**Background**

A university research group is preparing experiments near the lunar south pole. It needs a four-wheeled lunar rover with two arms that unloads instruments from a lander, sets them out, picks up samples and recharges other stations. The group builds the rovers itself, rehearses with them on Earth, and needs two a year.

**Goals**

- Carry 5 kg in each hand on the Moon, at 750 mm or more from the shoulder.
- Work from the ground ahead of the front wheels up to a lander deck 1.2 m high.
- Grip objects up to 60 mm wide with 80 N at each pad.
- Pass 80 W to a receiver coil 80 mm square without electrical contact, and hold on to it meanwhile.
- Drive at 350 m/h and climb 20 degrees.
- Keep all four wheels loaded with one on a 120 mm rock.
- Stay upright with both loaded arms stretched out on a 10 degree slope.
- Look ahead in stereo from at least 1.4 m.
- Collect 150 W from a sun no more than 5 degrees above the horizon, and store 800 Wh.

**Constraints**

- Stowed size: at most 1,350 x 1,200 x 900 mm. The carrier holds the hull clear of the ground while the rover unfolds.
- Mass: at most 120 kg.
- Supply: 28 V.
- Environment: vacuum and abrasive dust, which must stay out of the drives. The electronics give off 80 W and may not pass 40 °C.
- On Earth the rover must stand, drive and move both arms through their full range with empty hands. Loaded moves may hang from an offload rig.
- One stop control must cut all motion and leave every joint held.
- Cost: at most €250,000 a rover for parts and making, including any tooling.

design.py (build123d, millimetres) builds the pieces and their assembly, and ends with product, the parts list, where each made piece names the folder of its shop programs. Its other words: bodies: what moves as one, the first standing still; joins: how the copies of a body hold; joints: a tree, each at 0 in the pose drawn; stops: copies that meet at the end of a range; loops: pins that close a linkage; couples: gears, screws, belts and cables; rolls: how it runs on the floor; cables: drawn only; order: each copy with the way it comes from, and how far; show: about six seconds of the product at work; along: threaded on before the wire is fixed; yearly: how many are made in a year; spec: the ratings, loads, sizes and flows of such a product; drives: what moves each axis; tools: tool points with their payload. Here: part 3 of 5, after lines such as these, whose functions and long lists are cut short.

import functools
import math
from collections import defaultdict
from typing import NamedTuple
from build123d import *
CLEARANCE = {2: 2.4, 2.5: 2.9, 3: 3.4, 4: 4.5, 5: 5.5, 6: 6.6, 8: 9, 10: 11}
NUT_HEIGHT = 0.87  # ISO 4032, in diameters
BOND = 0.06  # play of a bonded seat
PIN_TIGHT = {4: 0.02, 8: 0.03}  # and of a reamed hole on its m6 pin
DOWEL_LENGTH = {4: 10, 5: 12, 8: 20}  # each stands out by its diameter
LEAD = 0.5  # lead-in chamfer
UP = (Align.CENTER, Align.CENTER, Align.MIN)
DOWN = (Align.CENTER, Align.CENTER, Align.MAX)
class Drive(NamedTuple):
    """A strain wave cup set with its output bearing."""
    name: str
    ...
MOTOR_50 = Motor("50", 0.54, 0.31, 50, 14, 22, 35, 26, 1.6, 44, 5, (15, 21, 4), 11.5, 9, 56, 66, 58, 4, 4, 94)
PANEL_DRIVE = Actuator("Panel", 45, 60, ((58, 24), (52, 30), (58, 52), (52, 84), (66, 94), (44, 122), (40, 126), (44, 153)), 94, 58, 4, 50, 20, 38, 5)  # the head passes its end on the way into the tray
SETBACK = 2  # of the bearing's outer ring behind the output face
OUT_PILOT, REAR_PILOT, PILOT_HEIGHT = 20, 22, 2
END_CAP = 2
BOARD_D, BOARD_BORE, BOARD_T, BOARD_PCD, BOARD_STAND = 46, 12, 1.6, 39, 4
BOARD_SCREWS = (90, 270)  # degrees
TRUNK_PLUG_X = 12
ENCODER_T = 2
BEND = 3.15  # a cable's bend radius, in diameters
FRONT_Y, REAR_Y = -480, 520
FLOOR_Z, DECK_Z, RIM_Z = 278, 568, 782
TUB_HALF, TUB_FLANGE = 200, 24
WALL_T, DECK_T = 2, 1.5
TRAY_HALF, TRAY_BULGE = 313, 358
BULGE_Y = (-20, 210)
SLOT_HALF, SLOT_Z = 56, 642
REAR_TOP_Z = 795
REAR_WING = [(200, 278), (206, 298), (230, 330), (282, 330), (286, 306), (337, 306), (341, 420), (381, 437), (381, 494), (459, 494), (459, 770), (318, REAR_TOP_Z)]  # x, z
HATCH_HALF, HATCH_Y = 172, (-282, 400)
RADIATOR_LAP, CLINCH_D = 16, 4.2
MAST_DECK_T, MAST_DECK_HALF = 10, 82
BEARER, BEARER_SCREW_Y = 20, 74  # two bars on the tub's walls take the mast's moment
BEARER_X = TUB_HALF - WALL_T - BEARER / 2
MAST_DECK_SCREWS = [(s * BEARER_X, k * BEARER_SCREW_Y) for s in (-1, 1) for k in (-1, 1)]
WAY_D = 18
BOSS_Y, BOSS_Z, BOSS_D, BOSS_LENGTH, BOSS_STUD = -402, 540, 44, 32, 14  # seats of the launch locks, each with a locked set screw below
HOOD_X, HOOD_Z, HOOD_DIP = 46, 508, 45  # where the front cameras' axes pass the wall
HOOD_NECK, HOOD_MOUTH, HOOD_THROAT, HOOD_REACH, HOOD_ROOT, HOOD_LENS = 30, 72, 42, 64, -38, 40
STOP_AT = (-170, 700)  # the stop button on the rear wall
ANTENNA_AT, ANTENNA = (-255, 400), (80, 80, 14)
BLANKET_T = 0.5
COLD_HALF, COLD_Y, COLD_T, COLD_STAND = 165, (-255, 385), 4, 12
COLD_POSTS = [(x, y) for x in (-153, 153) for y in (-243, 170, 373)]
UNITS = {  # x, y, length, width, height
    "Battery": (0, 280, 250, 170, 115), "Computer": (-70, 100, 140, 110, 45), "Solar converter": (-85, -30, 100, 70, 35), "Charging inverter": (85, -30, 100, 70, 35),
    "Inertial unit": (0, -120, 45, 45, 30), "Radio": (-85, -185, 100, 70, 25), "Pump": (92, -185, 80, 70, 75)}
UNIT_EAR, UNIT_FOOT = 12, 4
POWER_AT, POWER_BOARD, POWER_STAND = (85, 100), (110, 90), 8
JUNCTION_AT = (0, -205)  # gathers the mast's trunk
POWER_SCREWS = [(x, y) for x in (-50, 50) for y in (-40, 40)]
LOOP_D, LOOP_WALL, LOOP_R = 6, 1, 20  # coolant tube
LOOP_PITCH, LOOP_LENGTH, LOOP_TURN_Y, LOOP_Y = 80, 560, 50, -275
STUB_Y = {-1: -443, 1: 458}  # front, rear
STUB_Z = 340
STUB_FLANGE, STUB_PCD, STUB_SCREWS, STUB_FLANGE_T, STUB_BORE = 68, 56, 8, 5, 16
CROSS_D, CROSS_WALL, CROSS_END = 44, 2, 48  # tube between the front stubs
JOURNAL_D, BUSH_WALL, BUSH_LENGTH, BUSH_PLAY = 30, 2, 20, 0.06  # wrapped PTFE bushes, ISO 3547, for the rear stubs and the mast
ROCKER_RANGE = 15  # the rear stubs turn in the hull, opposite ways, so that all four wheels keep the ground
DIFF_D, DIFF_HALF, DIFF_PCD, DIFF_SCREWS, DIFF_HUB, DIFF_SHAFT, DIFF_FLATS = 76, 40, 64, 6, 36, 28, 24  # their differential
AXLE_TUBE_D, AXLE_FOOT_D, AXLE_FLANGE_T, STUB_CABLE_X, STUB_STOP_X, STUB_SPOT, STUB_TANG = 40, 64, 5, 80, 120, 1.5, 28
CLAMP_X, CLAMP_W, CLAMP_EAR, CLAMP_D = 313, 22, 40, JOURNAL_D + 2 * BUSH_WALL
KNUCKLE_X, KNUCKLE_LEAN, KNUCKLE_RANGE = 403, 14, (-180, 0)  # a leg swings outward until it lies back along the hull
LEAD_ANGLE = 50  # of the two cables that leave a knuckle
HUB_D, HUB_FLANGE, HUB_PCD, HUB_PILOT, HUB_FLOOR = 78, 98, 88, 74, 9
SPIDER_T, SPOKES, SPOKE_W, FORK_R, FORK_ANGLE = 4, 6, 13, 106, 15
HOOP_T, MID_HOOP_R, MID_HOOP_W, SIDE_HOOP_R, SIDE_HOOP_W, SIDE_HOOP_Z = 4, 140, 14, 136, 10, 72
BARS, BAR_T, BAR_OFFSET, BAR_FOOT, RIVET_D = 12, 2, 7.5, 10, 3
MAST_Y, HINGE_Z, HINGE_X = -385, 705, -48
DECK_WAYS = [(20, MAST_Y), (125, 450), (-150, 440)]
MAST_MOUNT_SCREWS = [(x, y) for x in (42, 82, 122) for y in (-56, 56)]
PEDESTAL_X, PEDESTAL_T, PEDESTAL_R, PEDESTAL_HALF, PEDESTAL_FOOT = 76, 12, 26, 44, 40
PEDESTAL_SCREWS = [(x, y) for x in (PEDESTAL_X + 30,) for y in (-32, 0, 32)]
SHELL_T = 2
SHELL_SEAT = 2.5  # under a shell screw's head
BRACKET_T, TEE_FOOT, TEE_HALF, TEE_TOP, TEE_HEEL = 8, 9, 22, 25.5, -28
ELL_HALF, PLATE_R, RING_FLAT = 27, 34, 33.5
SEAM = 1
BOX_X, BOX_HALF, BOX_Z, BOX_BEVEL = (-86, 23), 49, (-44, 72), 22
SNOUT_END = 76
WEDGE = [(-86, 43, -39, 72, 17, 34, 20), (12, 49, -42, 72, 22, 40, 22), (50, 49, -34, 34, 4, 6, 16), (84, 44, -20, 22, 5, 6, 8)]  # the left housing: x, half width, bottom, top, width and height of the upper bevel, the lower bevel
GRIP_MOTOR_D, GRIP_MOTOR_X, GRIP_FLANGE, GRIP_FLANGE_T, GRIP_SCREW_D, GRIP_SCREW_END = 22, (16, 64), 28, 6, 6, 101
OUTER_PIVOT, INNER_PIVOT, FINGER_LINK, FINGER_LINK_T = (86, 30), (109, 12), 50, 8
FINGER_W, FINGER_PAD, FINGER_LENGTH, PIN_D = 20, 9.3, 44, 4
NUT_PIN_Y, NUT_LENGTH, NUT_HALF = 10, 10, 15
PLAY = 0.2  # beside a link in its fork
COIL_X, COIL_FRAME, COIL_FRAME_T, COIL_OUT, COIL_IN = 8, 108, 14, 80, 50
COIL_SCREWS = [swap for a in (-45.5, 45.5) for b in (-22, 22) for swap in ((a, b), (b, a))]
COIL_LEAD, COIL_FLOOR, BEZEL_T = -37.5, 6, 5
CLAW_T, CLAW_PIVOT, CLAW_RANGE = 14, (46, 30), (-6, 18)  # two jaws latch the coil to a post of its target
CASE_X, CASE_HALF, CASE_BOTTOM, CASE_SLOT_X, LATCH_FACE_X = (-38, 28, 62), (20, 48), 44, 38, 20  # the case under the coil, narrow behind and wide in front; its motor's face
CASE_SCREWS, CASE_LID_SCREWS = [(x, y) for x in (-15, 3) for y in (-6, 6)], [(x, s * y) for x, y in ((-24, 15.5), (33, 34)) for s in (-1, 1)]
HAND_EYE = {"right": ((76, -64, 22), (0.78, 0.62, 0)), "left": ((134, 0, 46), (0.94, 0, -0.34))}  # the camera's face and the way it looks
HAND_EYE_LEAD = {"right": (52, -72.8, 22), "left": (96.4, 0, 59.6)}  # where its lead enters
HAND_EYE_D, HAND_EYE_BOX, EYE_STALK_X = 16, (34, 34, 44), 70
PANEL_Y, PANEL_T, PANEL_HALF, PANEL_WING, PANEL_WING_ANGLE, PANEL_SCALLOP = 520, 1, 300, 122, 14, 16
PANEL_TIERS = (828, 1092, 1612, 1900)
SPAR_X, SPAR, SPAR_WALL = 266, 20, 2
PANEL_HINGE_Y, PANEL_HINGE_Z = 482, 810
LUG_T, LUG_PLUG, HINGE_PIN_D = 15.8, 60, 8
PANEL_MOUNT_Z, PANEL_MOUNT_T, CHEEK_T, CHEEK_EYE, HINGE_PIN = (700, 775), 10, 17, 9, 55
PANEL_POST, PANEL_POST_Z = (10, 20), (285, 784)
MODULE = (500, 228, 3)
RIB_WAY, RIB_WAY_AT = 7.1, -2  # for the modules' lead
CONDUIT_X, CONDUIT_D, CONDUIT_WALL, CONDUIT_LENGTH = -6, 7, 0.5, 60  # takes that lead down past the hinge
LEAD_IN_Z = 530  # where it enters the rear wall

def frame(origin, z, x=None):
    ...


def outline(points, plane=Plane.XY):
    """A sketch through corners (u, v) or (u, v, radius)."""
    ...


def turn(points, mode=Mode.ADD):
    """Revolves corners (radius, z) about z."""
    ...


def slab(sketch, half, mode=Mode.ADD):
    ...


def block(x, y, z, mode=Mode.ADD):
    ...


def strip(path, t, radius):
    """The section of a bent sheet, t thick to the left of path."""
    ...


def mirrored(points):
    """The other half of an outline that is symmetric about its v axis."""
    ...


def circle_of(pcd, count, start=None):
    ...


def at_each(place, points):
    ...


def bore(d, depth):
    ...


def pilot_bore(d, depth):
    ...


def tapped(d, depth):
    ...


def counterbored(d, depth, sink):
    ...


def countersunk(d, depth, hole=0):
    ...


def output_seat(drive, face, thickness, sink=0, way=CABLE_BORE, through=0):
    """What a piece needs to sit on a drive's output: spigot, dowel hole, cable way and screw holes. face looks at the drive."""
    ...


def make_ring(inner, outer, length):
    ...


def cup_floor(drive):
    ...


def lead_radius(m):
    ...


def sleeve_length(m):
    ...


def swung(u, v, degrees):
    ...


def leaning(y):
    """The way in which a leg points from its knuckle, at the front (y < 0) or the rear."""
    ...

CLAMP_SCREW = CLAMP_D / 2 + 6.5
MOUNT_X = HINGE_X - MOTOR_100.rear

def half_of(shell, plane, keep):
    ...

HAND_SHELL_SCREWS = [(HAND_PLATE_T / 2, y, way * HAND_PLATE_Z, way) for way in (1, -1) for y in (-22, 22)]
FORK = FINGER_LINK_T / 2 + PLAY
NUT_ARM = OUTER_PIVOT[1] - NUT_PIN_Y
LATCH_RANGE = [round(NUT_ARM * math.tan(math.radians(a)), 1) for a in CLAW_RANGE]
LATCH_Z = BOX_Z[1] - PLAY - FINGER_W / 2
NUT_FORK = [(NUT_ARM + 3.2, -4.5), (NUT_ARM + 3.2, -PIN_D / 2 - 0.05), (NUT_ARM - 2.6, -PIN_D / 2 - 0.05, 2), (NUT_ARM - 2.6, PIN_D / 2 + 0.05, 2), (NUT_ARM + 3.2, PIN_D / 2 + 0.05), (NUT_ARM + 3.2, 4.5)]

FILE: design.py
def hand_body(inset):
    """An eight-sided box with a round snout."""
    half, low, top, cut = BOX_HALF - inset, BOX_Z[0] + inset, BOX_Z[1] - inset, BOX_BEVEL - 0.6 * inset
    side = [(half - cut, low, 3), (half, low + cut, 3), (half, top - cut, 3), (half - cut, top, 3)]
    with BuildPart() as body:
        extrude(outline(side + mirrored(side), Plane.YZ.offset(BOX_X[0] + inset)), BOX_X[1] - BOX_X[0] - 2 * inset, dir=(1, 0, 0))
        for x, w, h, r in ((BOX_X[1] - 6, 38, 36, 30), (SNOUT_END - 22, 37, 33, 27), (SNOUT_END + bool(inset), 36, 22, 14)):
            with BuildSketch(Plane.YZ.offset(x)):
                RectangleRounded(2 * (w - inset), 2 * (h - inset), r - inset)
        loft()
    return body.part


def wedge_body(inset):
    """Eight facets, cut off steeply in front, and a short flat hood over the gripper's palm."""
    with BuildPart() as body:
        sections = []
        for (x, half, low, top, across, down, cut), shift in zip(WEDGE, (inset, -inset / 2, -inset / 2, -inset)):
            side = [(half - cut - inset / 2, low + inset), (half - inset, low + cut + inset / 2), (half - inset, top - down - inset / 2), (half - across - 0.7 * inset, top - 1.1 * inset)]
            sections.append(outline(side + mirrored(side), Plane.YZ.offset(x + shift)))
        loft(sections, ruled=True)
    return body.part


HAND_BODY = {"left": wedge_body, "right": hand_body}


def hand_eye(side):
    return frame(*HAND_EYE[side], (0, 0, 1) if side == "right" else (0, 1, 0))


@functools.cache
def hand_shell(side):
    with BuildPart() as posts:
        with Locations(*[frame((x, y, z), (0, 0, way)) for x, y, z, way in HAND_SHELL_SCREWS]):
            Cylinder(5, BOX_Z[1], align=UP)
        add(HAND_BODY[side](SHELL_T / 2), mode=Mode.INTERSECT)
    with BuildPart() as shell:
        add(HAND_BODY[side](0))
        add(HAND_BODY[side](SHELL_T), mode=Mode.SUBTRACT)
        add(posts.part)
        with Locations(frame((BOX_X[0], 0, 0), (-1, 0, 0))):
            bore(MOTOR_50.flange + 4, SHELL_T)
        if side == "left":  # for the palm
            block((WEDGE[-1][0] - SHELL_T, WEDGE[-1][0]), (-OUTER_PIVOT[1] - 8, OUTER_PIVOT[1] + 8), (-FINGER_W / 2 - SEAM, FINGER_W / 2 + SEAM), Mode.SUBTRACT)
        with Locations(*[frame((x, y, z + way * BOX_Z[1]), (0, 0, way)) for x, y, z, way in HAND_SHELL_SCREWS]):
            counterbored(3, BOX_Z[1], BOX_Z[1] - SHELL_SEAT)
    return shell.part


def make_hand_belly(side):
    return half_of(hand_shell(side), Plane.XY, Keep.BOTTOM)


def make_hand_hood(side):
    """With the housing of the hand's camera; the right one has a window for the charging head."""
    lead = HAND_EYE_LEAD[side]
    with BuildPart() as housing:
        with Locations(hand_eye(side) * Pos(0, 0, -10 * (side == "right"))):
            Box(*HAND_EYE_BOX, align=DOWN)
        fillet(housing.edges(), 3)
        if side == "right":
            block((lead[0] - 9, lead[0] + 9), (lead[1], -20), (lead[2] - 7, lead[2] + 7))
        else:
            slab(outline([(EYE_STALK_X - 8, 20), (EYE_STALK_X + 8, 20), (EYE_STALK_X + 8, lead[2] - 10, 8), (lead[0] + 8, lead[2] - 10), (lead[0] + 8, lead[2] + 8), (EYE_STALK_X - 8, lead[2] + 8, 10)], Plane.XZ), 12)
        add(HAND_BODY[side](SHELL_T / 2), mode=Mode.SUBTRACT)
        with Locations(hand_eye(side) * Pos(0, 0, 4)):
            bore(HAND_EYE_D + 0.3, 44)
    with BuildPart() as hood:
        add(half_of(hand_shell(side), Plane.XY, Keep.TOP))
        add(housing.part)
        if side == "right":
            with Locations(frame(lead, (0, -1, 0)) * Pos(0, 0, 6)):
                bore(5, 58)
            block((CASE_X[0] - SEAM, CASE_X[1]), (-CASE_HALF[0] - SEAM, CASE_HALF[0] + SEAM), (CASE_BOTTOM - SEAM, BOX_Z[1]), Mode.SUBTRACT)
        else:
            block((EYE_STALK_X - 4, lead[0] + 2), (-3, 3), (lead[2] - 6, lead[2] + 3), Mode.SUBTRACT)
            block((EYE_STALK_X - 4, EYE_STALK_X + 4), (-3, 3), (20, lead[2]), Mode.SUBTRACT)
    return hood.part


def make_coil_frame():
    with BuildPart() as part:
        Box(COIL_FRAME, COIL_FRAME, COIL_FRAME_T - BEZEL_T, align=UP)
        with BuildSketch(Plane.XY.offset(COIL_FLOOR)):
            RectangleRounded(COIL_OUT + 1, COIL_OUT + 1, 15)
        extrude(amount=COIL_FRAME_T, mode=Mode.SUBTRACT)
        with BuildSketch():
            RectangleRounded(COIL_IN - 1, COIL_IN - 1, 2)
            RectangleRounded(COIL_IN - 6, COIL_IN - 6, 3.2, mode=Mode.SUBTRACT)
        extrude(amount=COIL_FRAME_T)
        with Locations((COIL_LEAD, 0, COIL_FLOOR)):
            bore(5, COIL_FLOOR)
        with BuildSketch():  # over the jaws' motor, whose flange it holds down
            with Locations((LATCH_FACE_X - COIL_X - 22, 0)):
                RectangleRounded(60, GRIP_MOTOR_D, 7.5)
            with Locations((LATCH_FACE_X - COIL_X - GRIP_FLANGE_T / 2, 0)):
                RectangleRounded(GRIP_MOTOR_D, GRIP_FLANGE + 4, 7.5)
        extrude(amount=LATCH_Z + GRIP_FLANGE / 2 + 0.02 - BOX_Z[1], mode=Mode.SUBTRACT)
        with at_each(Pos(0, 0, COIL_FRAME_T - BEZEL_T), COIL_SCREWS):
            tapped(2.5, 6)
        with at_each(Pos(-COIL_X, 0, COIL_FLOOR), CASE_LID_SCREWS):
            counterbored(3, COIL_FLOOR, COIL_FLOOR - SHELL_SEAT)
    return part.part


def make_coil_bezel():
    """Takes the knocks of docking, and keeps the coil at its distance."""
    with BuildPart() as bezel:
        with BuildSketch():
            RectangleRounded(COIL_FRAME - 6, COIL_FRAME - 6, 22)
            RectangleRounded(COIL_OUT + 1, COIL_OUT + 1, 15, mode=Mode.SUBTRACT)
        extrude(amount=BEZEL_T)
        with at_each(Pos(0, 0, BEZEL_T), COIL_SCREWS):
            bore(CLEARANCE[2.5], BEZEL_T)
    return bezel.part


def make_coil():
    with BuildPart() as coil:
        with BuildSketch():
            RectangleRounded(COIL_OUT, COIL_OUT, 15)
            RectangleRounded(COIL_IN, COIL_IN, 2, mode=Mode.SUBTRACT)
        extrude(amount=6)
        with BuildSketch(Plane.XY.offset(6)):  # between the turns
            for size in range(COIL_OUT - 5, COIL_IN + 2, -5):
                RectangleRounded(size, size, (size - COIL_IN) / 2.4 + 2)
                RectangleRounded(size - 1.2, size - 1.2, (size - COIL_IN) / 2.4 + 1.4, mode=Mode.SUBTRACT)
        extrude(amount=-1, mode=Mode.SUBTRACT)
    return coil.part


def make_claw_case():
    """Holds the jaws and their drive; with the coil's frame as its lid, it leaves a slot for each jaw."""
    (back, step, front), (narrow, wide), top = CASE_X, CASE_HALF, BOX_Z[1]
    side = [(back, narrow, 4), (step, narrow, 5.2), (step, wide, 3), (front, wide, 3)]
    with BuildPart() as case:
        extrude(outline(side + [(x, -y, r) for x, y, r in reversed(side)], Plane.XY.offset(CASE_BOTTOM)), top - CASE_BOTTOM, dir=(0, 0, 1))
        for s in (-1, 1):
            corners = [(CASE_SLOT_X, s * (NUT_HALF - 4), 3), (front, s * (NUT_HALF - 4)), (front, s * wide), (CASE_SLOT_X, s * wide)]
            extrude(outline(corners, Plane.XY.offset(LATCH_Z - FORK)), top, dir=(0, 0, 1), mode=Mode.SUBTRACT)
        block((LATCH_FACE_X, CLAW_PIVOT[0]), (-4, 4), (LATCH_Z - FORK, top), Mode.SUBTRACT)
        pockets = (((back + 3 + LATCH_FACE_X) / 2, LATCH_FACE_X - back - 3, GRIP_MOTOR_D + PLAY, GRIP_MOTOR_D / 2 + 0.5),  # motor, its flange, and the nut's guide with its stops
                   (LATCH_FACE_X - GRIP_FLANGE_T / 2, GRIP_FLANGE_T + 0.1, GRIP_FLANGE + GRIP_FLANGE_T, GRIP_FLANGE / 2 + 0.02),
                   (CLAW_PIVOT[0] + sum(LATCH_RANGE) / 2, NUT_LENGTH + LATCH_RANGE[1] - LATCH_RANGE[0], 2 * NUT_HALF + 0.1, FINGER_W / 2 + PLAY))
        for x, length, width, below in pockets:
            with BuildSketch(Plane.XY.offset(LATCH_Z - below)):
                with Locations((x, 0)):
                    RectangleRounded(length, width, 3)
            extrude(amount=GRIP_FLANGE, mode=Mode.SUBTRACT)
        with at_each(Pos(0, 0, LATCH_Z - FORK), [(CLAW_PIVOT[0], s * CLAW_PIVOT[1]) for s in (-1, 1)]):
            bore(PIN_D - PIN_TIGHT[PIN_D], top)
        with at_each(Pos(0, 0, top), CASE_LID_SCREWS):
            tapped(3, 9)
        floor = Pos(0, 0, LATCH_Z - GRIP_MOTOR_D / 2 - 0.5)
        with at_each(floor, CASE_SCREWS):
            countersunk(4, top)
        with at_each(floor, [(COIL_X + COIL_LEAD + 1.5, 0)]):
            bore(9, top)
    return case.part


def make_claw(hand):
    """A notched jaw about its pivot, with a fork that the nut's pin drives. The other hand is its mirror image."""
    fork = [(*swung(u, v, -90), *r) for u, v, *r in NUT_FORK]
    jaw = [(4.5, -8, 2.6), (14, -9, 4), (24, 4, 6), (36, 4, 6), (48, 11, 6), (60, 3, 5), (70, 5, 6), (87, -8, 3), (96, 1, 3), (81, 17, 25), (46, 28, 50), (14, 14, 20), (-6.5, 6, 5), (-6.5, -5, 4), (-4.5, -10, 4)]
    with BuildPart() as claw:
        extrude(outline(fork + jaw, Plane.XY.offset(-FINGER_LINK_T / 2)), CLAW_T, dir=(0, 0, 1))
        block((-10, 10), (-2 * NUT_ARM, -11), (FINGER_LINK_T / 2, CLAW_T), Mode.SUBTRACT)
        with Locations((0, 0, CLAW_T - FINGER_LINK_T / 2)):
            bore(PIN_D + 0.03, CLAW_T)
        if hand < 0:
            mirror(about=Plane.XZ, mode=Mode.REPLACE)
    return claw.part


# ================================================================ hull
INSIDE_Y = (FRONT_Y + WALL_T, REAR_Y - WALL_T)
TRAY_PATH = [(TRAY_HALF, INSIDE_Y[0]), (TRAY_BULGE, BULGE_Y[0]), (TRAY_BULGE, BULGE_Y[1]), (TRAY_HALF, INSIDE_Y[1])]
RADIATOR_SCREWS = [(s * (HATCH_HALF + RADIATOR_LAP / 2), HATCH_Y[0] + k * (HATCH_Y[1] - HATCH_Y[0]) / 3) for s in (-1, 1) for k in range(4)]
COLD_Z = FLOOR_Z + WALL_T + COLD_STAND
HOOD_WAY = (0, -math.cos(math.radians(HOOD_DIP)), -math.sin(math.radians(HOOD_DIP)))
BOSS_SCREWS = [(-12, 0), (12, 0)]
BOSS_FLAT = frame((0, 1 - BOSS_D / 2, BOSS_STUD), (0, -1, 0))


def make_tub():
    side = [(TUB_HALF, FLOOR_Z), (TUB_HALF, DECK_Z - WALL_T), (TUB_HALF + TUB_FLANGE, DECK_Z - WALL_T)]
    with BuildPart() as tub:
        extrude(outline(strip(mirrored(side) + side, WALL_T, 2.5), Plane.XZ.offset(-INSIDE_Y[0])), INSIDE_Y[1] - INSIDE_Y[0], dir=(0, 1, 0))
        for s in (-1, 1):
            face = frame((s * TUB_HALF, STUB_Y[-1], STUB_Z), (s, 0, 0), leaning(-1))
            with Locations(face):
                bore(STUB_BORE, WALL_T)
            with at_each(face, circle_of(STUB_PCD, STUB_SCREWS)):
                bore(CLEARANCE[4], WALL_T)
            with Locations(frame((s * TUB_HALF, STUB_Y[1], STUB_Z), (s, 0, 0))):
                bore(AXLE_TUBE_D + PLAY, WALL_T)
            with at_each(frame((s * TUB_HALF, BOSS_Y, BOSS_Z), (s, 0, 0), (0, 1, 0)), BOSS_SCREWS):
                bore(CLEARANCE[5], WALL_T)
        with at_each(Pos(0, 0, FLOOR_Z + WALL_T), COLD_POSTS):
            bore(CLEARANCE[4], WALL_T)
    return tub.part

def front_sheet(y, t, slot):
    side = [(TUB_HALF, FLOOR_Z, 4), (TUB_HALF, DECK_Z, 1), (TRAY_HALF, DECK_Z, 1), (TRAY_HALF, RIM_Z, 2), (SLOT_HALF, RIM_Z, 2), (SLOT_HALF, SLOT_Z, 3)]
    with BuildPart() as sheet:
        with BuildSketch(Plane.XZ.offset(-y)):
            add(outline(side + mirrored(side)))
            with Locations((-HOOD_X, HOOD_Z + 1), (HOOD_X, HOOD_Z + 1)):
                SlotOverall(slot, HOOD_NECK + 1, rotation=90, mode=Mode.SUBTRACT)
        extrude(amount=t, dir=(0, 1, 0))
    return sheet.part


def make_front_wall():
    return front_sheet(FRONT_Y, WALL_T, 1.6 * HOOD_NECK)


def make_front_blanket():
    return front_sheet(FRONT_Y - BLANKET_T, BLANKET_T, 1.6 * HOOD_NECK)


def panel_mount_x():
    """Middles of the drive's mount and of the two cheeks of the idle hinge."""
    cheek = LUG_T / 2 + PLAY + CHEEK_T / 2
    return SPAR_X - LUG_T / 2 - PANEL_DRIVE.mount - PANEL_MOUNT_T / 2, -SPAR_X - cheek, -SPAR_X + cheek


def panel_post_at():
    return panel_mount_x()[0] - (PANEL_MOUNT_T + PANEL_POST[0]) / 2, INSIDE_Y[1] - PANEL_POST[1] / 2


def rear_sheet(y, t, m5, m6, button):
    side = [(x, z, 2) for x, z in REAR_WING]
    with BuildPart() as sheet:
        extrude(outline(side + mirrored(side), Plane.XZ.offset(-y)), t, dir=(0, -1, 0))
        back = frame((0, y, 0), (0, 1, 0), (-1, 0, 0))
        with at_each(back, [(-x, z) for x in panel_mount_x()[1:] for z in PANEL_MOUNT_Z]):
            bore(m5, t)
        with at_each(back, [(s * CLAMP_X, STUB_Z + k * CLAMP_EAR) for s in (-1, 1) for k in (-1, 1)]):
            bore(m6, t)
        with at_each(back, [(-STOP_AT[0], STOP_AT[1])]):
            bore(button, t)
        with at_each(back, [(-CONDUIT_X, LEAD_IN_Z)]):
            bore(RIB_WAY + 2 * (t < WALL_T), t)
    return sheet.part


def make_rear_wall():
    return rear_sheet(REAR_Y, WALL_T, CLEARANCE[5], CLEARANCE[6], 22.3)


def make_rear_blanket():
    return rear_sheet(REAR_Y + BLANKET_T, BLANKET_T, 13, 20, 33)


def make_wing_blanket():
    """On the front of a wing of the rear wall, clear of the stub's saddle."""
    inner, outer, top = TUB_HALF + 1, TRAY_HALF + 2, STUB_Z + CLAMP_EAR + 11
    corners = [(inner, REAR_WING[1][1]), *REAR_WING[1:4], (REAR_WING[3][0], top), (REAR_WING[6][0] - 1, top), *REAR_WING[6:], (outer, REAR_TOP_Z), (outer, DECK_Z - 4), (inner, DECK_Z - 4)]
    with BuildPart() as blanket:
        slab(outline(corners, Plane.XZ), BLANKET_T / 2)
    return blanket.part


def make_side_blanket():
    with BuildPart() as blanket:
        with BuildSketch(Plane.YZ):
            with Locations((FRONT_Y + WALL_T, FLOOR_Z + 4.5)):
                Rectangle(REAR_Y - FRONT_Y - 2 * WALL_T - 1, DECK_Z - FLOOR_Z - 9.5, align=Align.MIN)
            with Locations((STUB_Y[-1] - STUB_FLANGE / 2, STUB_Z)):
                SlotCenterToCenter(STUB_FLANGE, STUB_FLANGE + 2, mode=Mode.SUBTRACT)
            with Locations((STUB_Y[1], STUB_Z)):
                Circle(JOURNAL_D / 2 + 1, mode=Mode.SUBTRACT)
            with Locations((BOSS_Y, BOSS_Z)):
                Circle(BOSS_D / 2 + 0.5, mode=Mode.SUBTRACT)
        extrude(amount=BLANKET_T / 2, both=True)
    return blanket.part


def make_floor_blanket():
    with BuildPart() as blanket:
        block((4.5 - TUB_HALF, TUB_HALF - 4.5), (INSIDE_Y[0] + 5, INSIDE_Y[1] - 5), (FLOOR_Z - BLANKET_T, FLOOR_Z))
        with at_each(Pos(0, 0, FLOOR_Z), COLD_POSTS):
            bore(12, BLANKET_T)
    return blanket.part


def tray_sheet(t, radius, outside=False):
    """The left one; the right is the same piece upside down."""
    def short(end, toward):
        return tuple(Vector(*end) + (Vector(*toward) - Vector(*end)).normalized())[:2]

    path = [short(*TRAY_PATH[:1:-1]), *TRAY_PATH[2:0:-1], short(*TRAY_PATH[:2])] if outside else TRAY_PATH
    with BuildPart() as side:
        slab(outline(strip(path, t, radius)), (RIM_Z - DECK_Z) / 2)
    return side.part


def make_tray_side():
    return tray_sheet(DECK_T, 2.5)


def make_tray_blanket():
    return tray_sheet(BLANKET_T, 2.5 + DECK_T, outside=True)


def make_deck():
    edge = [(x - DECK_T - 0.15, y) for x, y in TRAY_PATH]
    with BuildPart() as deck:
        with BuildSketch(Plane.XY.offset(DECK_Z)):
            add(outline(edge + mirrored(edge)))
            with Locations((0, sum(HATCH_Y) / 2)):
                RectangleRounded(2 * HATCH_HALF, HATCH_Y[1] - HATCH_Y[0], 12, mode=Mode.SUBTRACT)
        extrude(amount=DECK_T)
        top = Pos(0, 0, DECK_Z + DECK_T)
        with at_each(top * Pos(0, MAST_Y), MAST_DECK_SCREWS):
            bore(CLEARANCE[6], DECK_T)
        with at_each(top, RADIATOR_SCREWS):
            bore(CLINCH_D, DECK_T)
        x, y = panel_post_at()
        block((x - PANEL_POST[0] / 2 - 0.3, x + PANEL_POST[0] / 2 + 0.3), (y - PANEL_POST[1] / 2 - 0.3, REAR_Y), (DECK_Z, DECK_Z + DECK_T), Mode.SUBTRACT)
        with at_each(top, DECK_WAYS):
            bore(WAY_D, DECK_T)
    return deck.part


def make_radiator():
    with BuildPart() as plate:
        with BuildSketch():
            with Locations((0, sum(HATCH_Y) / 2)):
                RectangleRounded(2 * (HATCH_HALF + RADIATOR_LAP), HATCH_Y[1] - HATCH_Y[0] + 2 * RADIATOR_LAP, 8)
        extrude(amount=DECK_T)
        with at_each(Pos(0, 0, DECK_T), RADIATOR_SCREWS):
            bore(CLEARANCE[3], DECK_T)
    return plate.part


def make_mast_deck():
    with BuildPart() as plate:
        with BuildSketch():
            RectangleRounded(2 * TUB_HALF, 2 * MAST_DECK_HALF, 5)
            with Locations((DECK_WAYS[0][0], 0)):
                RectangleRounded(95, 100, 20, mode=Mode.SUBTRACT)
            with Locations((PEDESTAL_X + PEDESTAL_FOOT + 34, 0)):
                RectangleRounded(55, 100, 20, mode=Mode.SUBTRACT)
        extrude(amount=MAST_DECK_T)
        with at_each(Pos(0, 0, MAST_DECK_T), MAST_DECK_SCREWS):
            bore(CLEARANCE[6], MAST_DECK_T)
        with at_each(Pos(0, 0, MAST_DECK_T), [(MOUNT_X + x, y) for x, y in MAST_MOUNT_SCREWS] + PEDESTAL_SCREWS):
            bore(6, MAST_DECK_T)
    return plate.part


def make_mast_bearer():
    """Lies along z; its top looks along y."""
    with BuildPart() as bar:
        Box(BEARER, BEARER, 2 * MAST_DECK_HALF, align=UP)
        with Locations(*[frame((0, BEARER / 2, MAST_DECK_HALF + s * BEARER_SCREW_Y), (0, 1, 0)) for s in (-1, 1)]):
            tapped(6, 12)
    return bar.part


def make_panel_post():
    """Stiffens the rear wall from the floor to the panel's drive."""
    with BuildPart() as bar:
        Box(*PANEL_POST, PANEL_POST_Z[1] - PANEL_POST_Z[0], align=UP)
        with Locations(*[frame((PANEL_POST[0] / 2, 0, z - PANEL_POST_Z[0]), (1, 0, 0)) for z in PANEL_MOUNT_Z]):
            bore(CLEARANCE[5], PANEL_POST[0])
    return bar.part


def make_clinch_nut():
    with BuildPart() as nut:
        turn([(1.5, -1.5), (3.15, -1.5), (3.15, 0), (CLINCH_D / 2, 0), (CLINCH_D / 2, 1.4), (1.5, 1.4)])
    return nut.part


def make_lock_cup():
    with BuildPart() as cup:
        turn([(0, 0), (BOSS_D / 2 - LEAD, 0), (BOSS_D / 2, LEAD), (BOSS_D / 2, BOSS_LENGTH - 1), (BOSS_D / 2 - 1, BOSS_LENGTH), (0, BOSS_LENGTH)])
        with at_each(Rot(180, 0, 0), BOSS_SCREWS):
            tapped(5, 12)
        block((-BOSS_D / 2, BOSS_D / 2), (1 - BOSS_D / 2, -BOSS_D), (0, 2 * BOSS_STUD - 4), Mode.SUBTRACT)
        with Locations(BOSS_FLAT):
            tapped(6, 9)
    return cup.part


def make_camera_hood():
    r, hole = HOOD_NECK / 2, HOOD_NECK / 2 - 2
    with BuildPart() as hood:
        turn([(hole, HOOD_ROOT), (r, HOOD_ROOT), (r, 20), (HOOD_THROAT / 2, HOOD_LENS), (HOOD_MOUTH / 2, HOOD_REACH - 1), (HOOD_MOUTH / 2, HOOD_REACH), (HOOD_MOUTH / 2 - 1.5, HOOD_REACH),
              (HOOD_THROAT / 2 - 3, HOOD_LENS), (hole, HOOD_LENS)])
    return hood.part


def make_camera_block():
    """Holds both hoods behind the front wall."""
    with BuildPart() as part:
        slab(outline([(WALL_T, -28), (14, -28), (46, 6), (6, 46), (WALL_T, 46)], Plane.YZ), HOOD_X + 22)
        block((22 - HOOD_X, HOOD_X - 22), (WALL_T + 4, 60), (-40, 60), Mode.SUBTRACT)
        with Locations(*[frame((x, 0, 0), HOOD_WAY) * Pos(0, 0, 30) for x in (-HOOD_X, HOOD_X)]):
            bore(HOOD_NECK + 0.3, 90)
    return part.part


def unit_screws(name):
    _, _, length, width, _ = UNITS[name]
    return [(s * (length + UNIT_EAR) / 2, y) for s in (-1, 1) for y in ((-width / 3, width / 3) if width > 100 else (0,))]


def make_unit(name):
    _, _, length, width, height = UNITS[name]
    with BuildPart() as unit:
        Box(length, width, height, align=UP)
        fillet(unit.edges().filter_by(Axis.Z), 4)
        Box(length + 2 * UNIT_EAR, width - 10, UNIT_FOOT, align=UP)
        with at_each(Pos(0, 0, UNIT_FOOT), unit_screws(name)):
            bore(CLEARANCE[4], UNIT_FOOT)
    return unit.part


def make_cold_plate():
    with BuildPart() as plate:
        with BuildSketch():
            with Locations((0, sum(COLD_Y) / 2)):
                RectangleRounded(2 * COLD_HALF, COLD_Y[1] - COLD_Y[0], 8)
        extrude(amount=COLD_T)
        top = Pos(0, 0, COLD_T)
        with at_each(top, COLD_POSTS + [(UNITS[name][0] + x, UNITS[name][1] + y) for name in UNITS for x, y in unit_screws(name)]):
            bore(4, COLD_T)
        with at_each(top * Pos(*POWER_AT), POWER_SCREWS):
            bore(3, COLD_T)
    return plate.part


def make_coolant_tube():
    """Four runs; both ends look forward."""
    xs = [(k - 1.5) * LOOP_PITCH for k in range(4)]
    with BuildPart() as tube:
        with BuildLine() as path:
            FilletPolyline((xs[0], 0), (xs[0], LOOP_LENGTH), (xs[1], LOOP_LENGTH), (xs[1], LOOP_TURN_Y), (xs[2], LOOP_TURN_Y), (xs[2], LOOP_LENGTH), (xs[3], LOOP_LENGTH), (xs[3], 0), radius=LOOP_R)
        with BuildSketch(Plane.XZ):
            with Locations((xs[0], 0)):
                Circle(LOOP_D / 2)
                Circle(LOOP_D / 2 - LOOP_WALL, mode=Mode.SUBTRACT)
        sweep(path=path.line)
    return tube.part


def make_power_board():
    with BuildPart() as board:
        Box(*POWER_BOARD, BOARD_T, align=UP)
        with at_each(Pos(0, 0, BOARD_T), POWER_SCREWS):
            bore(3.2, BOARD_T)
    return board.part


def make_stop_button():
    with BuildPart() as button:
        turn([(0, -40), (11, -40), (11, 0), (15, 0), (15, 6), (9, 8), (9, 16), (20, 16), (20, 24), (12, 29), (0, 30)])
    return button.part


def make_antenna():
    with BuildPart() as antenna:
        Box(*ANTENNA, align=UP)
        fillet(antenna.edges().filter_by(Axis.Z), 8)
    return antenna.part


def make_grommet():
    with BuildPart() as grommet:
        r = WAY_D / 2
        turn([(r - 2, -2), (r, -2), (r + 0.8, 0), (r, 0), (r, DECK_T), (r + 3, DECK_T), (r + 3, DECK_T + 2), (r - 2, DECK_T + 2)])
    return grommet.part


# ================================================================ solar panel; the origin is on its hinge
PANEL_FACE = PANEL_Y - PANEL_HINGE_Y
PANEL_LOW, PANEL_TOP = PANEL_TIERS[0] - PANEL_HINGE_Z, PANEL_TIERS[-1] - PANEL_HINGE_Z
RIB_Z = [PANEL_LOW + SPAR / 2, *(z - PANEL_HINGE_Z for z in PANEL_TIERS[1:-1]), PANEL_TOP - SPAR / 2]
MODULE_Z = [(RIB_Z[0] + RIB_Z[1]) / 2, (3 * RIB_Z[1] + RIB_Z[2]) / 4 + 5, (RIB_Z[1] + 3 * RIB_Z[2]) / 4 - 5, (RIB_Z[2] + RIB_Z[3]) / 2]
WALL_BEHIND = INSIDE_Y[1] - PANEL_HINGE_Y


def panel_skin(t, radius, front=False):
    """Two side strips lean forward; their edges are scalloped between the tiers."""
    dx, dy = swung(PANEL_WING, 0, -PANEL_WING_ANGLE)
    side = [(PANEL_HALF, PANEL_FACE), (PANEL_HALF + dx, PANEL_FACE + dy)]
    with BuildPart() as sheet:
        extrude(outline(strip((mirrored(side) + side)[::-1 if front else 1], t, radius), Plane.XY.offset(PANEL_LOW)), PANEL_TOP - PANEL_LOW, dir=(0, 0, 1))
        for s in (-1, 1):
            tip = Plane(origin=(s * side[1][0], side[1][1], -PANEL_HINGE_Z), x_dir=(s * dx, dy, 0), z_dir=(dy, -s * dx, 0))
            with BuildSketch(tip) as scallops:
                for z0, z1 in zip(PANEL_TIERS, PANEL_TIERS[1:]):
                    with BuildLine():
                        ThreePointArc((0, z0 + 4), (-PANEL_SCALLOP, (z0 + z1) / 2), (0, z1 - 4))
                        Polyline((0, z1 - 4), (5, z1 - 4), (5, z0 + 4), (0, z0 + 4))
                    make_face()
            extrude(scallops.sketch, 3, both=True, mode=Mode.SUBTRACT)
    return sheet.part


def make_panel_sheet():
    return panel_skin(PANEL_T, 1.5)


def make_panel_blanket():
    return panel_skin(BLANKET_T, 1.5 - BLANKET_T, front=True)


def make_box_tube(length, ways=()):
    with BuildPart() as tube:
        with BuildSketch():
            Rectangle(SPAR, SPAR)
            Rectangle(SPAR - 2 * SPAR_WALL, SPAR - 2 * SPAR_WALL, mode=Mode.SUBTRACT)
        extrude(amount=length)
        for z in ways:
            with Locations(frame((-RIB_WAY_AT, SPAR / 2, z), (0, 1, 0))):
                bore(RIB_WAY, SPAR)
    return tube.part


def make_panel_spar():
    return make_box_tube(PANEL_TOP - PANEL_LOW)


def make_panel_rib():
    return make_box_tube(2 * SPAR_X - SPAR, [SPAR_X - SPAR / 2 + CONDUIT_X])


def make_panel_conduit():
    return make_ring(CONDUIT_D - 2 * CONDUIT_WALL, CONDUIT_D, CONDUIT_LENGTH)


def make_solar_module():
    with BuildPart() as module:
        Box(*MODULE, align=UP)
        with BuildSketch(Plane.XY.offset(MODULE[2])):  # gaps between the cells
            with GridLocations(MODULE[0] / 6, 0, 5, 1):
                Rectangle(2, MODULE[1])
            with GridLocations(0, MODULE[1] / 3, 1, 2):
                Rectangle(MODULE[0], 2)
        extrude(amount=-0.4, mode=Mode.SUBTRACT)
    return module.part


def panel_lug(eye):
    """Plugs into a spar; x runs back from the hinge, y up."""
    front = PANEL_FACE + PANEL_T + (SPAR - LUG_T) / 2
    with BuildSketch() as plan:
        add(outline([(0, -7), (front + LUG_T, -7, 10), (front + LUG_T, PANEL_LOW + LUG_PLUG, 1), (front, PANEL_LOW + LUG_PLUG, 1), (front, 9, 5.5), (0, 9)]))
        Circle(eye)
        fillet([v for v in plan.vertices() if 0 < v.X < eye and abs(math.hypot(v.X, v.Y) - eye) < 0.01], 5.5)
    return plan.sketch


def make_driven_lug():
    with BuildPart() as lug:
        slab(panel_lug(PANEL_DRIVE.hub / 2 + 1), LUG_T / 2)
        output_seat(PANEL_DRIVE, Pos(0, 0, -LUG_T / 2) * Rot(180, 0, 0), LUG_T, sink=7, way=0)
    return lug.part


def make_idle_lug():
    with BuildPart() as lug:
        slab(panel_lug(12), LUG_T / 2)
        with Locations((0, 0, LUG_T / 2)):
            bore(HINGE_PIN_D + 2, LUG_T)
    return lug.part


def wall_mount(eye, thickness):
    """Stands on its edge against the rear wall; x runs back from the hinge, y up."""
    low, high = PANEL_MOUNT_Z[0] - PANEL_HINGE_Z, PANEL_MOUNT_Z[1] - PANEL_HINGE_Z
    foot, head = (WALL_BEHIND - 20, low - 10), (WALL_BEHIND, high + 14)
    touch = [swung(eye, 0, math.degrees(math.atan2(y, x) + way * math.acos(eye / math.hypot(x, y)))) for (x, y), way in ((head, 1), (foot, -1))]
    with BuildSketch() as plan:
        with BuildLine():
            Polyline(touch[1], foot, (WALL_BEHIND, low - 10), head, touch[0])
            ThreePointArc(touch[0], (0, eye), touch[1])
        make_face()
    extrude(plan.sketch, thickness / 2, both=True)


def make_panel_mount():
    with BuildPart() as mount:
        wall_mount(PLATE_R, PANEL_MOUNT_T)
        with Locations(*[(WALL_BEHIND - PANEL_POST[1] / 2, z - PANEL_HINGE_Z, PANEL_MOUNT_T / 2) for z in PANEL_MOUNT_Z]):
            bore(5, PANEL_MOUNT_T)
        with Locations((0, 0, PANEL_MOUNT_T / 2)):
            pilot_bore(PANEL_DRIVE.steps[-1][0] + BOND, PANEL_MOUNT_T)
        with at_each(Pos(0, 0, PANEL_MOUNT_T / 2), circle_of(PANEL_DRIVE.mount_pcd, 4)):
            bore(CLEARANCE[PANEL_DRIVE.mount_screw], PANEL_MOUNT_T)
    return mount.part


def make_hinge_cheek():
    with BuildPart() as cheek:
        wall_mount(CHEEK_EYE, CHEEK_T)
        with Locations(*[frame((WALL_BEHIND, z - PANEL_HINGE_Z, 0), (1, 0, 0)) for z in PANEL_MOUNT_Z]):
            tapped(5, 12)
        with Locations((0, 0, CHEEK_T / 2)):
            bore(HINGE_PIN_D - PIN_TIGHT[HINGE_PIN_D], CHEEK_T)
    return cheek.part


# ================================================================ where every copy stands, what holds it, and the order of assembly
places = defaultdict(list)
fasteners = {}
bodies = {"hull": []}
joins, joints, drives, couples, loops, stops, cables, tools, order, wheels = ([] for _ in range(10))
HERE = Location()


def spot(at, *point):
    return list((at * Pos(*point)).position)


def way(at, *direction):
    return list(((at * Pos(*direction)).position - at.position).normalized())


def copy_of(piece, at, body):
    places[piece].append(at)
    name = f"{piece}-{len(places[piece])}"
    bodies.setdefault(body, []).append(name)
    return name


def put(steps, copies, at, direction, travel):
    steps.append({"put": [copies] if isinstance(copies, str) else copies, "from": way(at, *direction), "travel": travel})


def lead_in(steps, copy, at, *moves):
    """A step whose way in has several straight moves, given from its place outward."""
    steps.append({"put": [copy], "path": [[round(v, 3) for v in (at * Pos(*move)).position - at.position] for move in moves]})


def fit(steps, piece, at, body, direction=(0, 0, 1), travel=40, **held):
    """Adds a copy and the step that brings it; held names a join and what it joins the copy to."""
    name = copy_of(piece, at, body)
    put(steps, name, at, direction, travel)
    for kind, others in held.items():
        joins.extend([name, other, kind] for other in ([others] if isinstance(others, str) else others))
    return name


def group(name, steps):
    order.append({"group": name, "steps": steps})
    return "@" + name


def screws(steps, d, length, face, points, body, standard="ISO4762", deep=0, aside=0, lowered=0):
    """Screws whose heads bear on face; deep: down a hole of that depth; aside: brought in toward the middle from so far out; lowered: from so high, past a tube along x."""
    size = f"{d}x{length}" if standard == "TAPPING" else f"M{d}x{length}"
    piece = {"ISO4762": "Screw", "ISO10642": "Sunk screw", "TAPPING": "Tapping screw"}[standard] + " " + size
    fasteners[piece] = f"{standard} {size}"
    names, travel = [copy_of(piece, face * Pos(*p), body) for p in points], length + 2 + deep
    if lowered:
        for name, point in sorted(zip(names, points), key=lambda pair: way(face, *pair[1], 0)[2]):
            lead_in(steps, name, HERE, tuple(Vector(way(face, *Z)) * travel), (0, math.copysign(aside, way(face, *point, 0)[1]), 0), (0, 0, lowered))
    elif aside:
        for name, point in zip(names, points):
            lead_in(steps, name, face, (0, 0, travel), tuple(Vector(*point).normalized() * aside))
    else:
        put(steps, names, face, Z, travel)
    return names


def hinge(name, on, moves, at, limits=None, axis=(0, 0, 1), **more):
    joints.append({"name": name, "type": "hinge", "on": on, "moves": moves, "at": spot(at, 0, 0, 0), "axis": way(at, *axis), **({"range": list(limits)} if limits else {}), **more})


def cable(d, *stretches, finish="black rubber"):
    """Each stretch is a body, a frame and the corners of the run; every corner gets a bend of a little over three diameters."""
    corners = [(body, (at * Pos(*p)).position) for body, at, *points in stretches for p in points]
    runs = [(b[1] - a[1]).normalized() for a, b in zip(corners, corners[1:])]
    through = [(*corners[0], runs[0])]
    for (body, point), a, b in zip(corners[1:], runs, runs[1:]):
        half, radius = math.radians(a.get_angle(b)) / 2, BEND * d
        middle = (body, point + (b - a).normalized() * radius * (1 / math.cos(half) - 1), (a + b).normalized()) if half > 0.01 else (body, point, a)
        through += [(body, point - a * radius * math.tan(half), a), middle, (body, point + b * radius * math.tan(half), b)] if half > 0.15 else [middle]
    through.append((*corners[-1], runs[-1]))
    cables.append({"d": d, "finish": finish, "through": [[body, [round(v, 2) for v in point], [round(v, 4) for v in run]] for body, point, run in through]})


X, Y, Z = (1, 0, 0), (0, 1, 0), (0, 0, 1)
NX, NY, NZ = (-1, 0, 0), (0, -1, 0), (0, 0, -1)
FLIP = Rot(180, 0, 0)


class Cartridge(NamedTuple):
    group: str
    drive: Drive
    at: Location  # of its housing
    out: Location  # of its output flange
    housing: str
    output: str

    def to_carrier(self, steps, grip, length):
        """Screws it by its rear to a piece of that thickness."""
        m = self.drive.motor
        screws(steps, m.rear_screw, length, self.at * Pos(0, 0, m.rear + grip), circle_of(m.rear_pcd, m.rear_count), self.housing)

    def to_load(self, steps, grip, length, **way_in):
        """Screws a piece of that thickness to its output."""
        screws(steps, self.drive.out_screw, length, self.out * Pos(0, 0, -grip) * FLIP, circle_of(self.drive.out_pcd, self.drive.out_count), self.output, **way_in)

    def seal(self, steps, piece, d):
        """Presses a rubber bush round a cable of that diameter into the piece on its output, down to the spigot's end, where the cable is still straight."""
        fit(steps, f"Cable bush 12x{d}", self.out * Pos(0, 0, PILOT_HEIGHT) * FLIP, self.output, Z, 20, press=piece)

    def through(self):
        """The harness on its way through the sleeve, from the rear to the output, where it twists."""
        return (self.housing, self.at, (0, 0, self.drive.motor.rear - 8)), (self.output, self.out, (0, 0, 12))

    def end(self):
        """The harness where it ends at the driver board's leads."""
        return self.housing, self.at, (0, 0, self.drive.motor.rear - 3)


def cartridge(joint, drive, at, out, housing, output, limits, speed, axis=NZ, knuckle=False, bush=0):
    """Builds a drive aside, and lists its joint. at and out share origin and z; a knuckle turns its housing about a fixed output;
    bush is the cable that a rubber bush seals at the rear."""
    m, n, rotor, steps, shaft_steps, gear_steps = drive.motor, drive.name, f"{joint} rotor", [], [], []

    def up(z):
        return at * Pos(0, 0, z)

    shaft = fit(shaft_steps, f"Rotor shaft {m.name}", at, rotor)
    magnets = fit(shaft_steps, f"Rotor {m.name}", up(m.stack_z), rotor, NZ, 70, glue=shaft)
    flange, race = copy_of(f"Output flange {n}", out, output), copy_of(f"Output race {n}", at, housing)
    put(gear_steps, [flange, race], at, Z, 10)
    pin = drive.out_screw
    fit(gear_steps, f"Pin {pin}x{DOWEL_LENGTH[pin]}", out * Pos(drive.out_pcd / 2, 0, -pin), output, NZ, 15, press=flange)
    fit(gear_steps, f"Lip seal {n}", up(SETBACK), housing, NZ, 10, press=race)
    flexspline = fit(gear_steps, f"Flexspline {n}", out * Pos(0, 0, drive.cup_z), output)
    screws(gear_steps, drive.boss_screw, 2 * drive.boss_screw, out * Pos(0, 0, drive.cup_z + cup_floor(drive)), circle_of(drive.boss_pcd, drive.boss_count, 0), output)
    sleeve = fit(gear_steps, f"Cable sleeve {m.name}", out * Pos(0, 0, m.board_z + BOARD_T + 1 + ENCODER_T - sleeve_length(m)), output, glue=flange)
    fit(gear_steps, f"Gear housing {n}", at, housing, Z, 60)
    fit(gear_steps, f"Circular spline {n}", up(drive.spline_z), housing, Z, 60)
    shaft_group, gear_group = group(f"{joint} shaft", shaft_steps), group(f"{joint} gear", gear_steps)

    case = fit(steps, "Knuckle hub" if knuckle else f"Motor housing {n}", at, housing)
    for k in range(2):
        seat = up(m.bearing_z + k * m.ball[2])
        outer, inner = copy_of(f"Shaft bearing {m.name} outer ring", seat, housing), copy_of(f"Shaft bearing {m.name} inner ring", seat, rotor)
        put(steps, [outer, inner], at, Z, 70)
        joins.extend([[outer, case, "glue"], [inner, shaft, "glue"]])
    stator = fit(steps, f"Stator {m.name}", up(m.stack_z), housing, Z, 60, glue=case)
    put(steps, shaft_group, at, Z, 90)
    generator = fit(steps, f"Wave generator {n}", up(drive.spline_z), rotor, NZ, 20, glue=shaft)
    brake, disc = copy_of(f"Brake {m.name}", up(m.brake_z), housing), copy_of(f"Brake disc {m.name}", up(m.brake_z), rotor)
    put(steps, [brake, disc], at, Z, 30)
    joins.extend([[brake, case, "glue"], [disc, shaft, "glue"]])
    fit(steps, f"Motor encoder ring {m.name}", up(m.board_z - 1.5 - ENCODER_T), rotor, Z, 20, glue=shaft)
    fit(steps, "Driver board", up(m.board_z), housing, Z, 20)
    screws(steps, 2.5, 6, up(m.board_z + BOARD_T), circle_of(BOARD_PCD, len(BOARD_SCREWS), BOARD_SCREWS[0]), housing)
    put(steps, gear_group, at, NZ, m.rear)
    screws(steps, drive.screw, drive.tie, up(drive.tie_z) * FLIP, circle_of(drive.pcd, drive.tie_count, 0), housing)
    fit(steps, "Output encoder ring", out * Pos(0, 0, m.board_z + BOARD_T + 1), output, Z, 15, glue=sleeve)
    cap = fit(steps, "Knuckle lid" if knuckle else f"End cap {m.name}", up(m.rear), housing, Z, 10, press=case)
    if knuckle:
        fit(steps, "Blanking plug", up(m.rear - END_CAP), housing, Z, 10, press=cap)
        for angle in (-LEAD_ANGLE, LEAD_ANGLE):
            fit(steps, "Cable bush 6x4", at * Rot(0, 0, angle) * frame((m.od / 2 + 0.8, 0, m.board_z - 2), X), housing, Z, 10, press=case)
    if bush:
        fit(steps, f"Cable bush 18x{bush}", up(m.rear - 1), housing, Z, 10, press=cap)

    hinge(joint, *((output, housing) if knuckle else (housing, output)), at, limits, axis)
    hinge(rotor, housing, rotor, up(m.bearing_z + m.ball[2]), None, axis)
    couples.append({"follows": rotor, "drive": joint, "ratio": drive.ratio if knuckle else -drive.ratio, "between": [generator, flexspline], "unit": True})
    drives.append({"joint": joint, "by": [stator, magnets], "rated": drive.rated, "peak": drive.peak, "speed": speed, "brake": True})
    r, over = lead_radius(m), m.rear - END_CAP - 0.7
    cable(2, (housing, at, (-r, 0, m.brake_z - 1), *([(-r, 0, m.board_z + 0.8), (-BOARD_D / 2, 0, m.board_z + 0.8)] if r > BOARD_D / 2 else [(-r, 0, m.board_z)])), finish="red rubber")
    cable(1, (housing, at, (BOARD_D / 2 - 3, 0, m.brake_z + m.brake), (BOARD_D / 2 - 3, 0, m.board_z)), finish="blue rubber")
    for s, finish in ((1, "red rubber"), (-1, "black rubber")):
        cable(1.1, (housing, at, (s * 3, 0, over), (s * TRUNK_PLUG_X, 0, over), (s * TRUNK_PLUG_X, 0, m.board_z + BOARD_T)), finish=finish)
    return Cartridge(group(f"{joint} drive", steps), drive, at, out, housing, output)


def actuator(steps, joint, a, at, housing, output, limits, speed, grip, length):
    """Screws a bought actuator to a piece of that thickness, and lists its joint."""
    parts = [copy_of(f"{a.name} drive case", at, housing), copy_of(f"{a.name} drive flange", at, output)]
    put(steps, parts, at, NZ, a.steps[-1][1] - a.mount + 20)
    screws(steps, a.mount_screw, length, at * Pos(0, 0, a.mount + grip), circle_of(a.mount_pcd, 4), housing)
    hinge(joint, housing, output, at, limits, NZ)
    drives.append({"joint": joint, "by": parts, "rated": a.rated, "peak": a.peak, "speed": speed, "brake": True})


def on_actuator(steps, a, at, body, grip, length):
    screws(steps, a.out_screw, length, at * Pos(0, 0, -grip) * FLIP, circle_of(a.out_pcd, a.out_count), body)


def rear_axle(side):
    """In the hull's middle, with z along a rear stub and x along its knuckle's axis."""
    return frame((0, STUB_Y[1], STUB_Z), (side, 0, 0), (0, *swung(0, 1, -KNUCKLE_LEAN)))


def fit_hull(steps):
    tub = fit(steps, "Tub", HERE, "hull")
    ends = [fit(steps, "Front wall", HERE, "hull", NY, weld=tub), fit(steps, "Rear wall", HERE, "hull", Y, weld=tub)]  # TIG, stitched
    sides = [fit(steps, "Tray side", Pos(0, 0, (DECK_Z + RIM_Z) / 2) * Rot(0, a, 0), "hull", X, 60, weld=ends) for a in (0, 180)]
    for s in (-1, 1):
        fit(steps, "Mast bearer", frame((s * BEARER_X, MAST_Y + MAST_DECK_HALF, DECK_Z - BEARER / 2), NY, X), "hull", Y, 240, weld=tub)
    fit(steps, "Panel post", Pos(*panel_post_at(), PANEL_POST_Z[0]), "hull", NY, 30, weld=ends[1])
    for s in (1, -1):
        lead_in(steps, axle := copy_of("Axle tube", rear_axle(s), "hull"), HERE, (-s * 70, 0, 0), (0, -60, 0), (0, 0, 500))  # welded in line on a mandrel
        joins.append([axle, tub, "weld"])
    for s, axle in ((1, "Axle tube-1"), (-1, "Axle tube-2")):
        fit(steps, "Journal bush", rear_axle(s) * Pos(0, 0, TUB_HALF - BUSH_LENGTH), "hull", Z, 30, press=axle)
    fit(steps, "Front blanket", HERE, "hull", NY, glue=ends[0])
    fit(steps, "Rear blanket", HERE, "hull", Y, glue=ends[1])
    fit(steps, "Cable bush 7x5", frame((CONDUIT_X, REAR_Y - SPAR / 2, LEAD_IN_Z), Y), "hull", Z, 25, press=ends[1])
    fit(steps, "Floor blanket", HERE, "hull", NZ, glue=tub)
    for s, side in zip((1, -1), sides):
        put(steps, blanket := copy_of("Tray blanket", places["Tray side"][s < 0], "hull"), HERE, (s, 0, 0), 160)
        put(steps, flank := copy_of("Side blanket", Pos(s * (TUB_HALF + BLANKET_T / 2), 0, 0), "hull"), HERE, (s, 0, 0), 270)
        put(steps, wing := copy_of("Wing blanket", Pos(0, INSIDE_Y[1] - BLANKET_T / 2, 0) * Rot(0, 0, 90 - 90 * s), "hull"), HERE, (s, 0, 0), 270)
        joins.extend([[blanket, side, "glue"], [flank, tub, "glue"], [wing, ends[1], "glue"]])
    part, y = [], STUB_Y[-1]
    tube = fit(part, "Cross tube", frame((WALL_T + BRACKET_T - TUB_HALF, y, STUB_Z), X, Y), "hull")
    fit(part, "Cable bush 16x12", frame((0, y + CROSS_D / 2 - 4, STUB_Z), Y), "hull", Z, 10, press=tube)
    for s in (-1, 1):
        fit(part, "Cross tube end", frame((s * (TUB_HALF - WALL_T), y, STUB_Z), (-s, 0, 0), leaning(y)), "hull", NZ, glue=tube)
    lead_in(steps, group("cross tube", part), HERE, (0, -y, 0), (0, 0, 500))
    hubs = [copy_of(f"Differential hub {side}", rear_axle(s), f"rear {side} stub") for s, side in ((1, "left"), (-1, "right"))]
    put(steps, [copy_of("Differential case", rear_axle(1), "hull"), *hubs], HERE, Z, 500)
    for s in (-1, 1):
        screws(steps, 5, 12, rear_axle(s) * Pos(0, 0, DIFF_HALF + AXLE_FLANGE_T), circle_of(DIFF_PCD, DIFF_SCREWS), "hull", aside=20, lowered=500)
    couples.append({"follows": "rear right rocker", "drive": "rear left rocker", "ratio": -1, "between": hubs[::-1], "unit": True})
    holder = fit(steps, "Camera block", Pos(0, FRONT_Y, HOOD_Z), "hull", Y, 60, glue=ends[0])
    for s in (-1, 1):
        at = frame((s * HOOD_X, FRONT_Y, HOOD_Z), HOOD_WAY, X)
        hood = fit(steps, "Camera hood", at, "hull", Z, 80, glue=holder)
        camera = fit(steps, "Front camera", at * Pos(0, 0, HOOD_ROOT), "hull", Z, 110, glue=hood)
        fit(steps, "Lens 27", at * Pos(0, 0, HOOD_LENS), "hull", Z, 30, glue=camera)
        at = frame((s * TUB_HALF, BOSS_Y, BOSS_Z), (s, 0, 0), (0, s, 0))
        fit(steps, "Lock cup", at, "hull", Z, 130)
        fit(steps, "Nut M6", at * BOSS_FLAT, "hull", Z, 10)
        screws(steps, 6, 12, at * BOSS_FLAT * Pos(0, 0, NUT_HEIGHT * 6), [(0, 0)], "hull")
        screws(steps, 5, 12, at * Pos(0, 0, -WALL_T) * FLIP, BOSS_SCREWS, "hull", deep=BEARER)

    part, top = [], Pos(0, 0, COLD_Z + COLD_T)
    plate = fit(part, "Cold plate", Pos(0, 0, COLD_Z), "hull")
    fit(part, "Coolant tube", Pos(0, LOOP_Y, COLD_Z - LOOP_D / 2), "hull", NZ, glue=plate)
    for name, (x, y, *_) in UNITS.items():
        fit(part, name, top * Pos(x, y), "hull")
        screws(part, 4, 8, top * Pos(x, y, UNIT_FOOT), unit_screws(name), "hull")
    fit(part, "Bus splitter", top * Pos(*JUNCTION_AT) * FLIP, "hull", NZ, glue=plate)
    put(part, [copy_of("Board spacer", top * Pos(*POWER_AT) * Pos(*p), "hull") for p in POWER_SCREWS], HERE, Z, 20)
    fit(part, "Power board", top * Pos(*POWER_AT, POWER_STAND), "hull")
    screws(part, 3, 14, top * Pos(*POWER_AT, POWER_STAND + BOARD_T), POWER_SCREWS, "hull")
    put(steps, [copy_of("Isolator", Pos(*p, FLOOR_Z + WALL_T), "hull") for p in COLD_POSTS], HERE, Z, 500)
    put(steps, group("warm box", part), HERE, Z, 520)
    screws(steps, 4, 18, Pos(0, 0, FLOOR_Z) * FLIP, [(x, -y) for x, y in COLD_POSTS], "hull")
    return [tub, *ends, *sides]


def fit_deck(steps, walls):
    part = []
    deck = fit(part, "Deck", HERE, "hull", glue=walls)
    for p in RADIATOR_SCREWS:
        fit(part, "Clinch nut", Pos(*p, DECK_Z), "hull", NZ, 10, crimp=deck)  # clinched
    put(steps, group("deck", part), HERE, Z, 240)
    for p in DECK_WAYS:
        name = copy_of("Grommet", Pos(*p, DECK_Z), "hull")
        put(steps, name, HERE, Z, 10)
        joins.append([name, deck, "snap"])
    fit(steps, "Mast deck", Pos(0, MAST_Y, DECK_Z + DECK_T), "hull", Z, 240)
    screws(steps, 6, 20, Pos(0, MAST_Y, DECK_Z + DECK_T + MAST_DECK_T), MAST_DECK_SCREWS, "hull")
    fit(steps, "Antenna", Pos(*ANTENNA_AT, DECK_Z + DECK_T), "hull", Z, 220, glue=deck)
    part = []
    radiator = fit(part, "Radiator", Pos(0, 0, DECK_Z + DECK_T), "hull")
    fit(part, "Coolant tube", Pos(0, LOOP_Y + 60, DECK_Z + DECK_T - LOOP_D / 2), "hull", NZ, glue=radiator)
    put(steps, group("radiator", part), HERE, Z, 240)
    screws(steps, 3, 5, Pos(0, 0, DECK_Z + 2 * DECK_T), RADIATOR_SCREWS, "hull")
    at = frame((STOP_AT[0], REAR_Y, STOP_AT[1]), Y)
    fit(steps, "Stop button", at, "hull", Z, 50)
    fit(steps, "Stop button nut", at * Pos(0, 0, -WALL_T - 6), "hull", NZ, 45)


def fit_wheel(name, at):
    """Spider, struts and hoops are TIG welded in a jig; the bars are riveted on."""
    steps, treads = [], []
    spider = fit(steps, "Wheel spider", at, name)
    fit(steps, "Middle hoop", at, name, weld=spider)
    for side in (at, at * FLIP):
        struts = [copy_of("Wheel strut", side * Rot(0, 0, 360 / SPOKES * k) * Rot(90, 0, 0), name) for k in range(SPOKES)]
        put(steps, struts, side, Z, 20)
        joins.extend([strut, spider, "weld"] for strut in struts)
        fit(steps, "Side hoop", side * Pos(0, 0, SIDE_HOOP_Z) * Rot(0, 0, -90 / BARS), name, weld=struts)
    for side in (at, at * FLIP):
        for k in range(BARS):
            ray = side * Rot(0, 0, 360 / BARS * (k + 0.25))
            treads.append(fit(steps, "Wheel bar", ray * Rot(90, 0, 0), name, X, 15))
            put(steps, [copy_of("Rivet", ray * frame((r + BAR_T, 0, z), X), name) for r, z in ((MID_HOOP_R, 0), (SIDE_HOOP_R, SIDE_HOOP_Z))], ray, X, 15)
    fit(steps, "Hub drum", at, name)
    screws(steps, 4, 10, at * Pos(0, 0, -SPIDER_T / 2) * FLIP, circle_of(HUB_PCD, SPOKES, 0), name)
    wheels.append([name, *treads])
    return group(name, steps)

def fit_rocker(steps, leg, sx, stub, stub_group):
    """A rear stub slides in through the bushes of its clamp and its axle tube."""
    clamp = frame((sx * CLAMP_X, STUB_Y[1], STUB_Z), (sx, 0, 0), Y)
    saddle = fit(steps, "Stub saddle", clamp, "hull", NX, 40)
    screws(steps, 6, 16, frame((sx * CLAMP_X, INSIDE_Y[1] - 6, STUB_Z), NY, X), [(0, -CLAMP_EAR), (0, CLAMP_EAR)], "hull")
    put(steps, [copy_of("Nut M6", frame((sx * CLAMP_X, REAR_Y, STUB_Z + k * CLAMP_EAR), Y), "hull") for k in (-1, 1)], HERE, Y, 20)
    bush = fit(steps, "Journal bush", clamp * Pos(0, 0, -BUSH_LENGTH / 2), "hull", NX, 30, clamp=saddle)
    fit(steps, "Stub strap", clamp, "hull", NX, 30, clamp=bush)
    screws(steps, 4, 18, frame((sx * CLAMP_X, STUB_Y[1] - 9, STUB_Z), NY, X), [(0, -CLAMP_SCREW), (0, CLAMP_SCREW)], "hull")
    put(steps, stub_group, clamp, Z, CLAMP_X + CLAMP_W)
    joins.append([stub, f"Differential hub {'left' if sx > 0 else 'right'}-1", "glue"])  # retaining compound takes up the play of the flats
    stop, = screws(steps, 6, 8, rear_axle(sx) * frame((JOURNAL_D / 2 - STUB_SPOT, 0, STUB_STOP_X), X), [(0, 0)], f"{leg} stub")
    hinge(f"{leg} rocker", "hull", f"{leg} stub", Pos(sx * (TUB_HALF - BUSH_LENGTH / 2), STUB_Y[1], STUB_Z), (-ROCKER_RANGE, ROCKER_RANGE), X, holds_by="load")  # uneven ground sets it
    stops.extend({"joint": f"{leg} rocker", "at": end, "between": [stop, f"Axle tube-{1 + (sx < 0)}"]} for end in (-ROCKER_RANGE, ROCKER_RANGE))
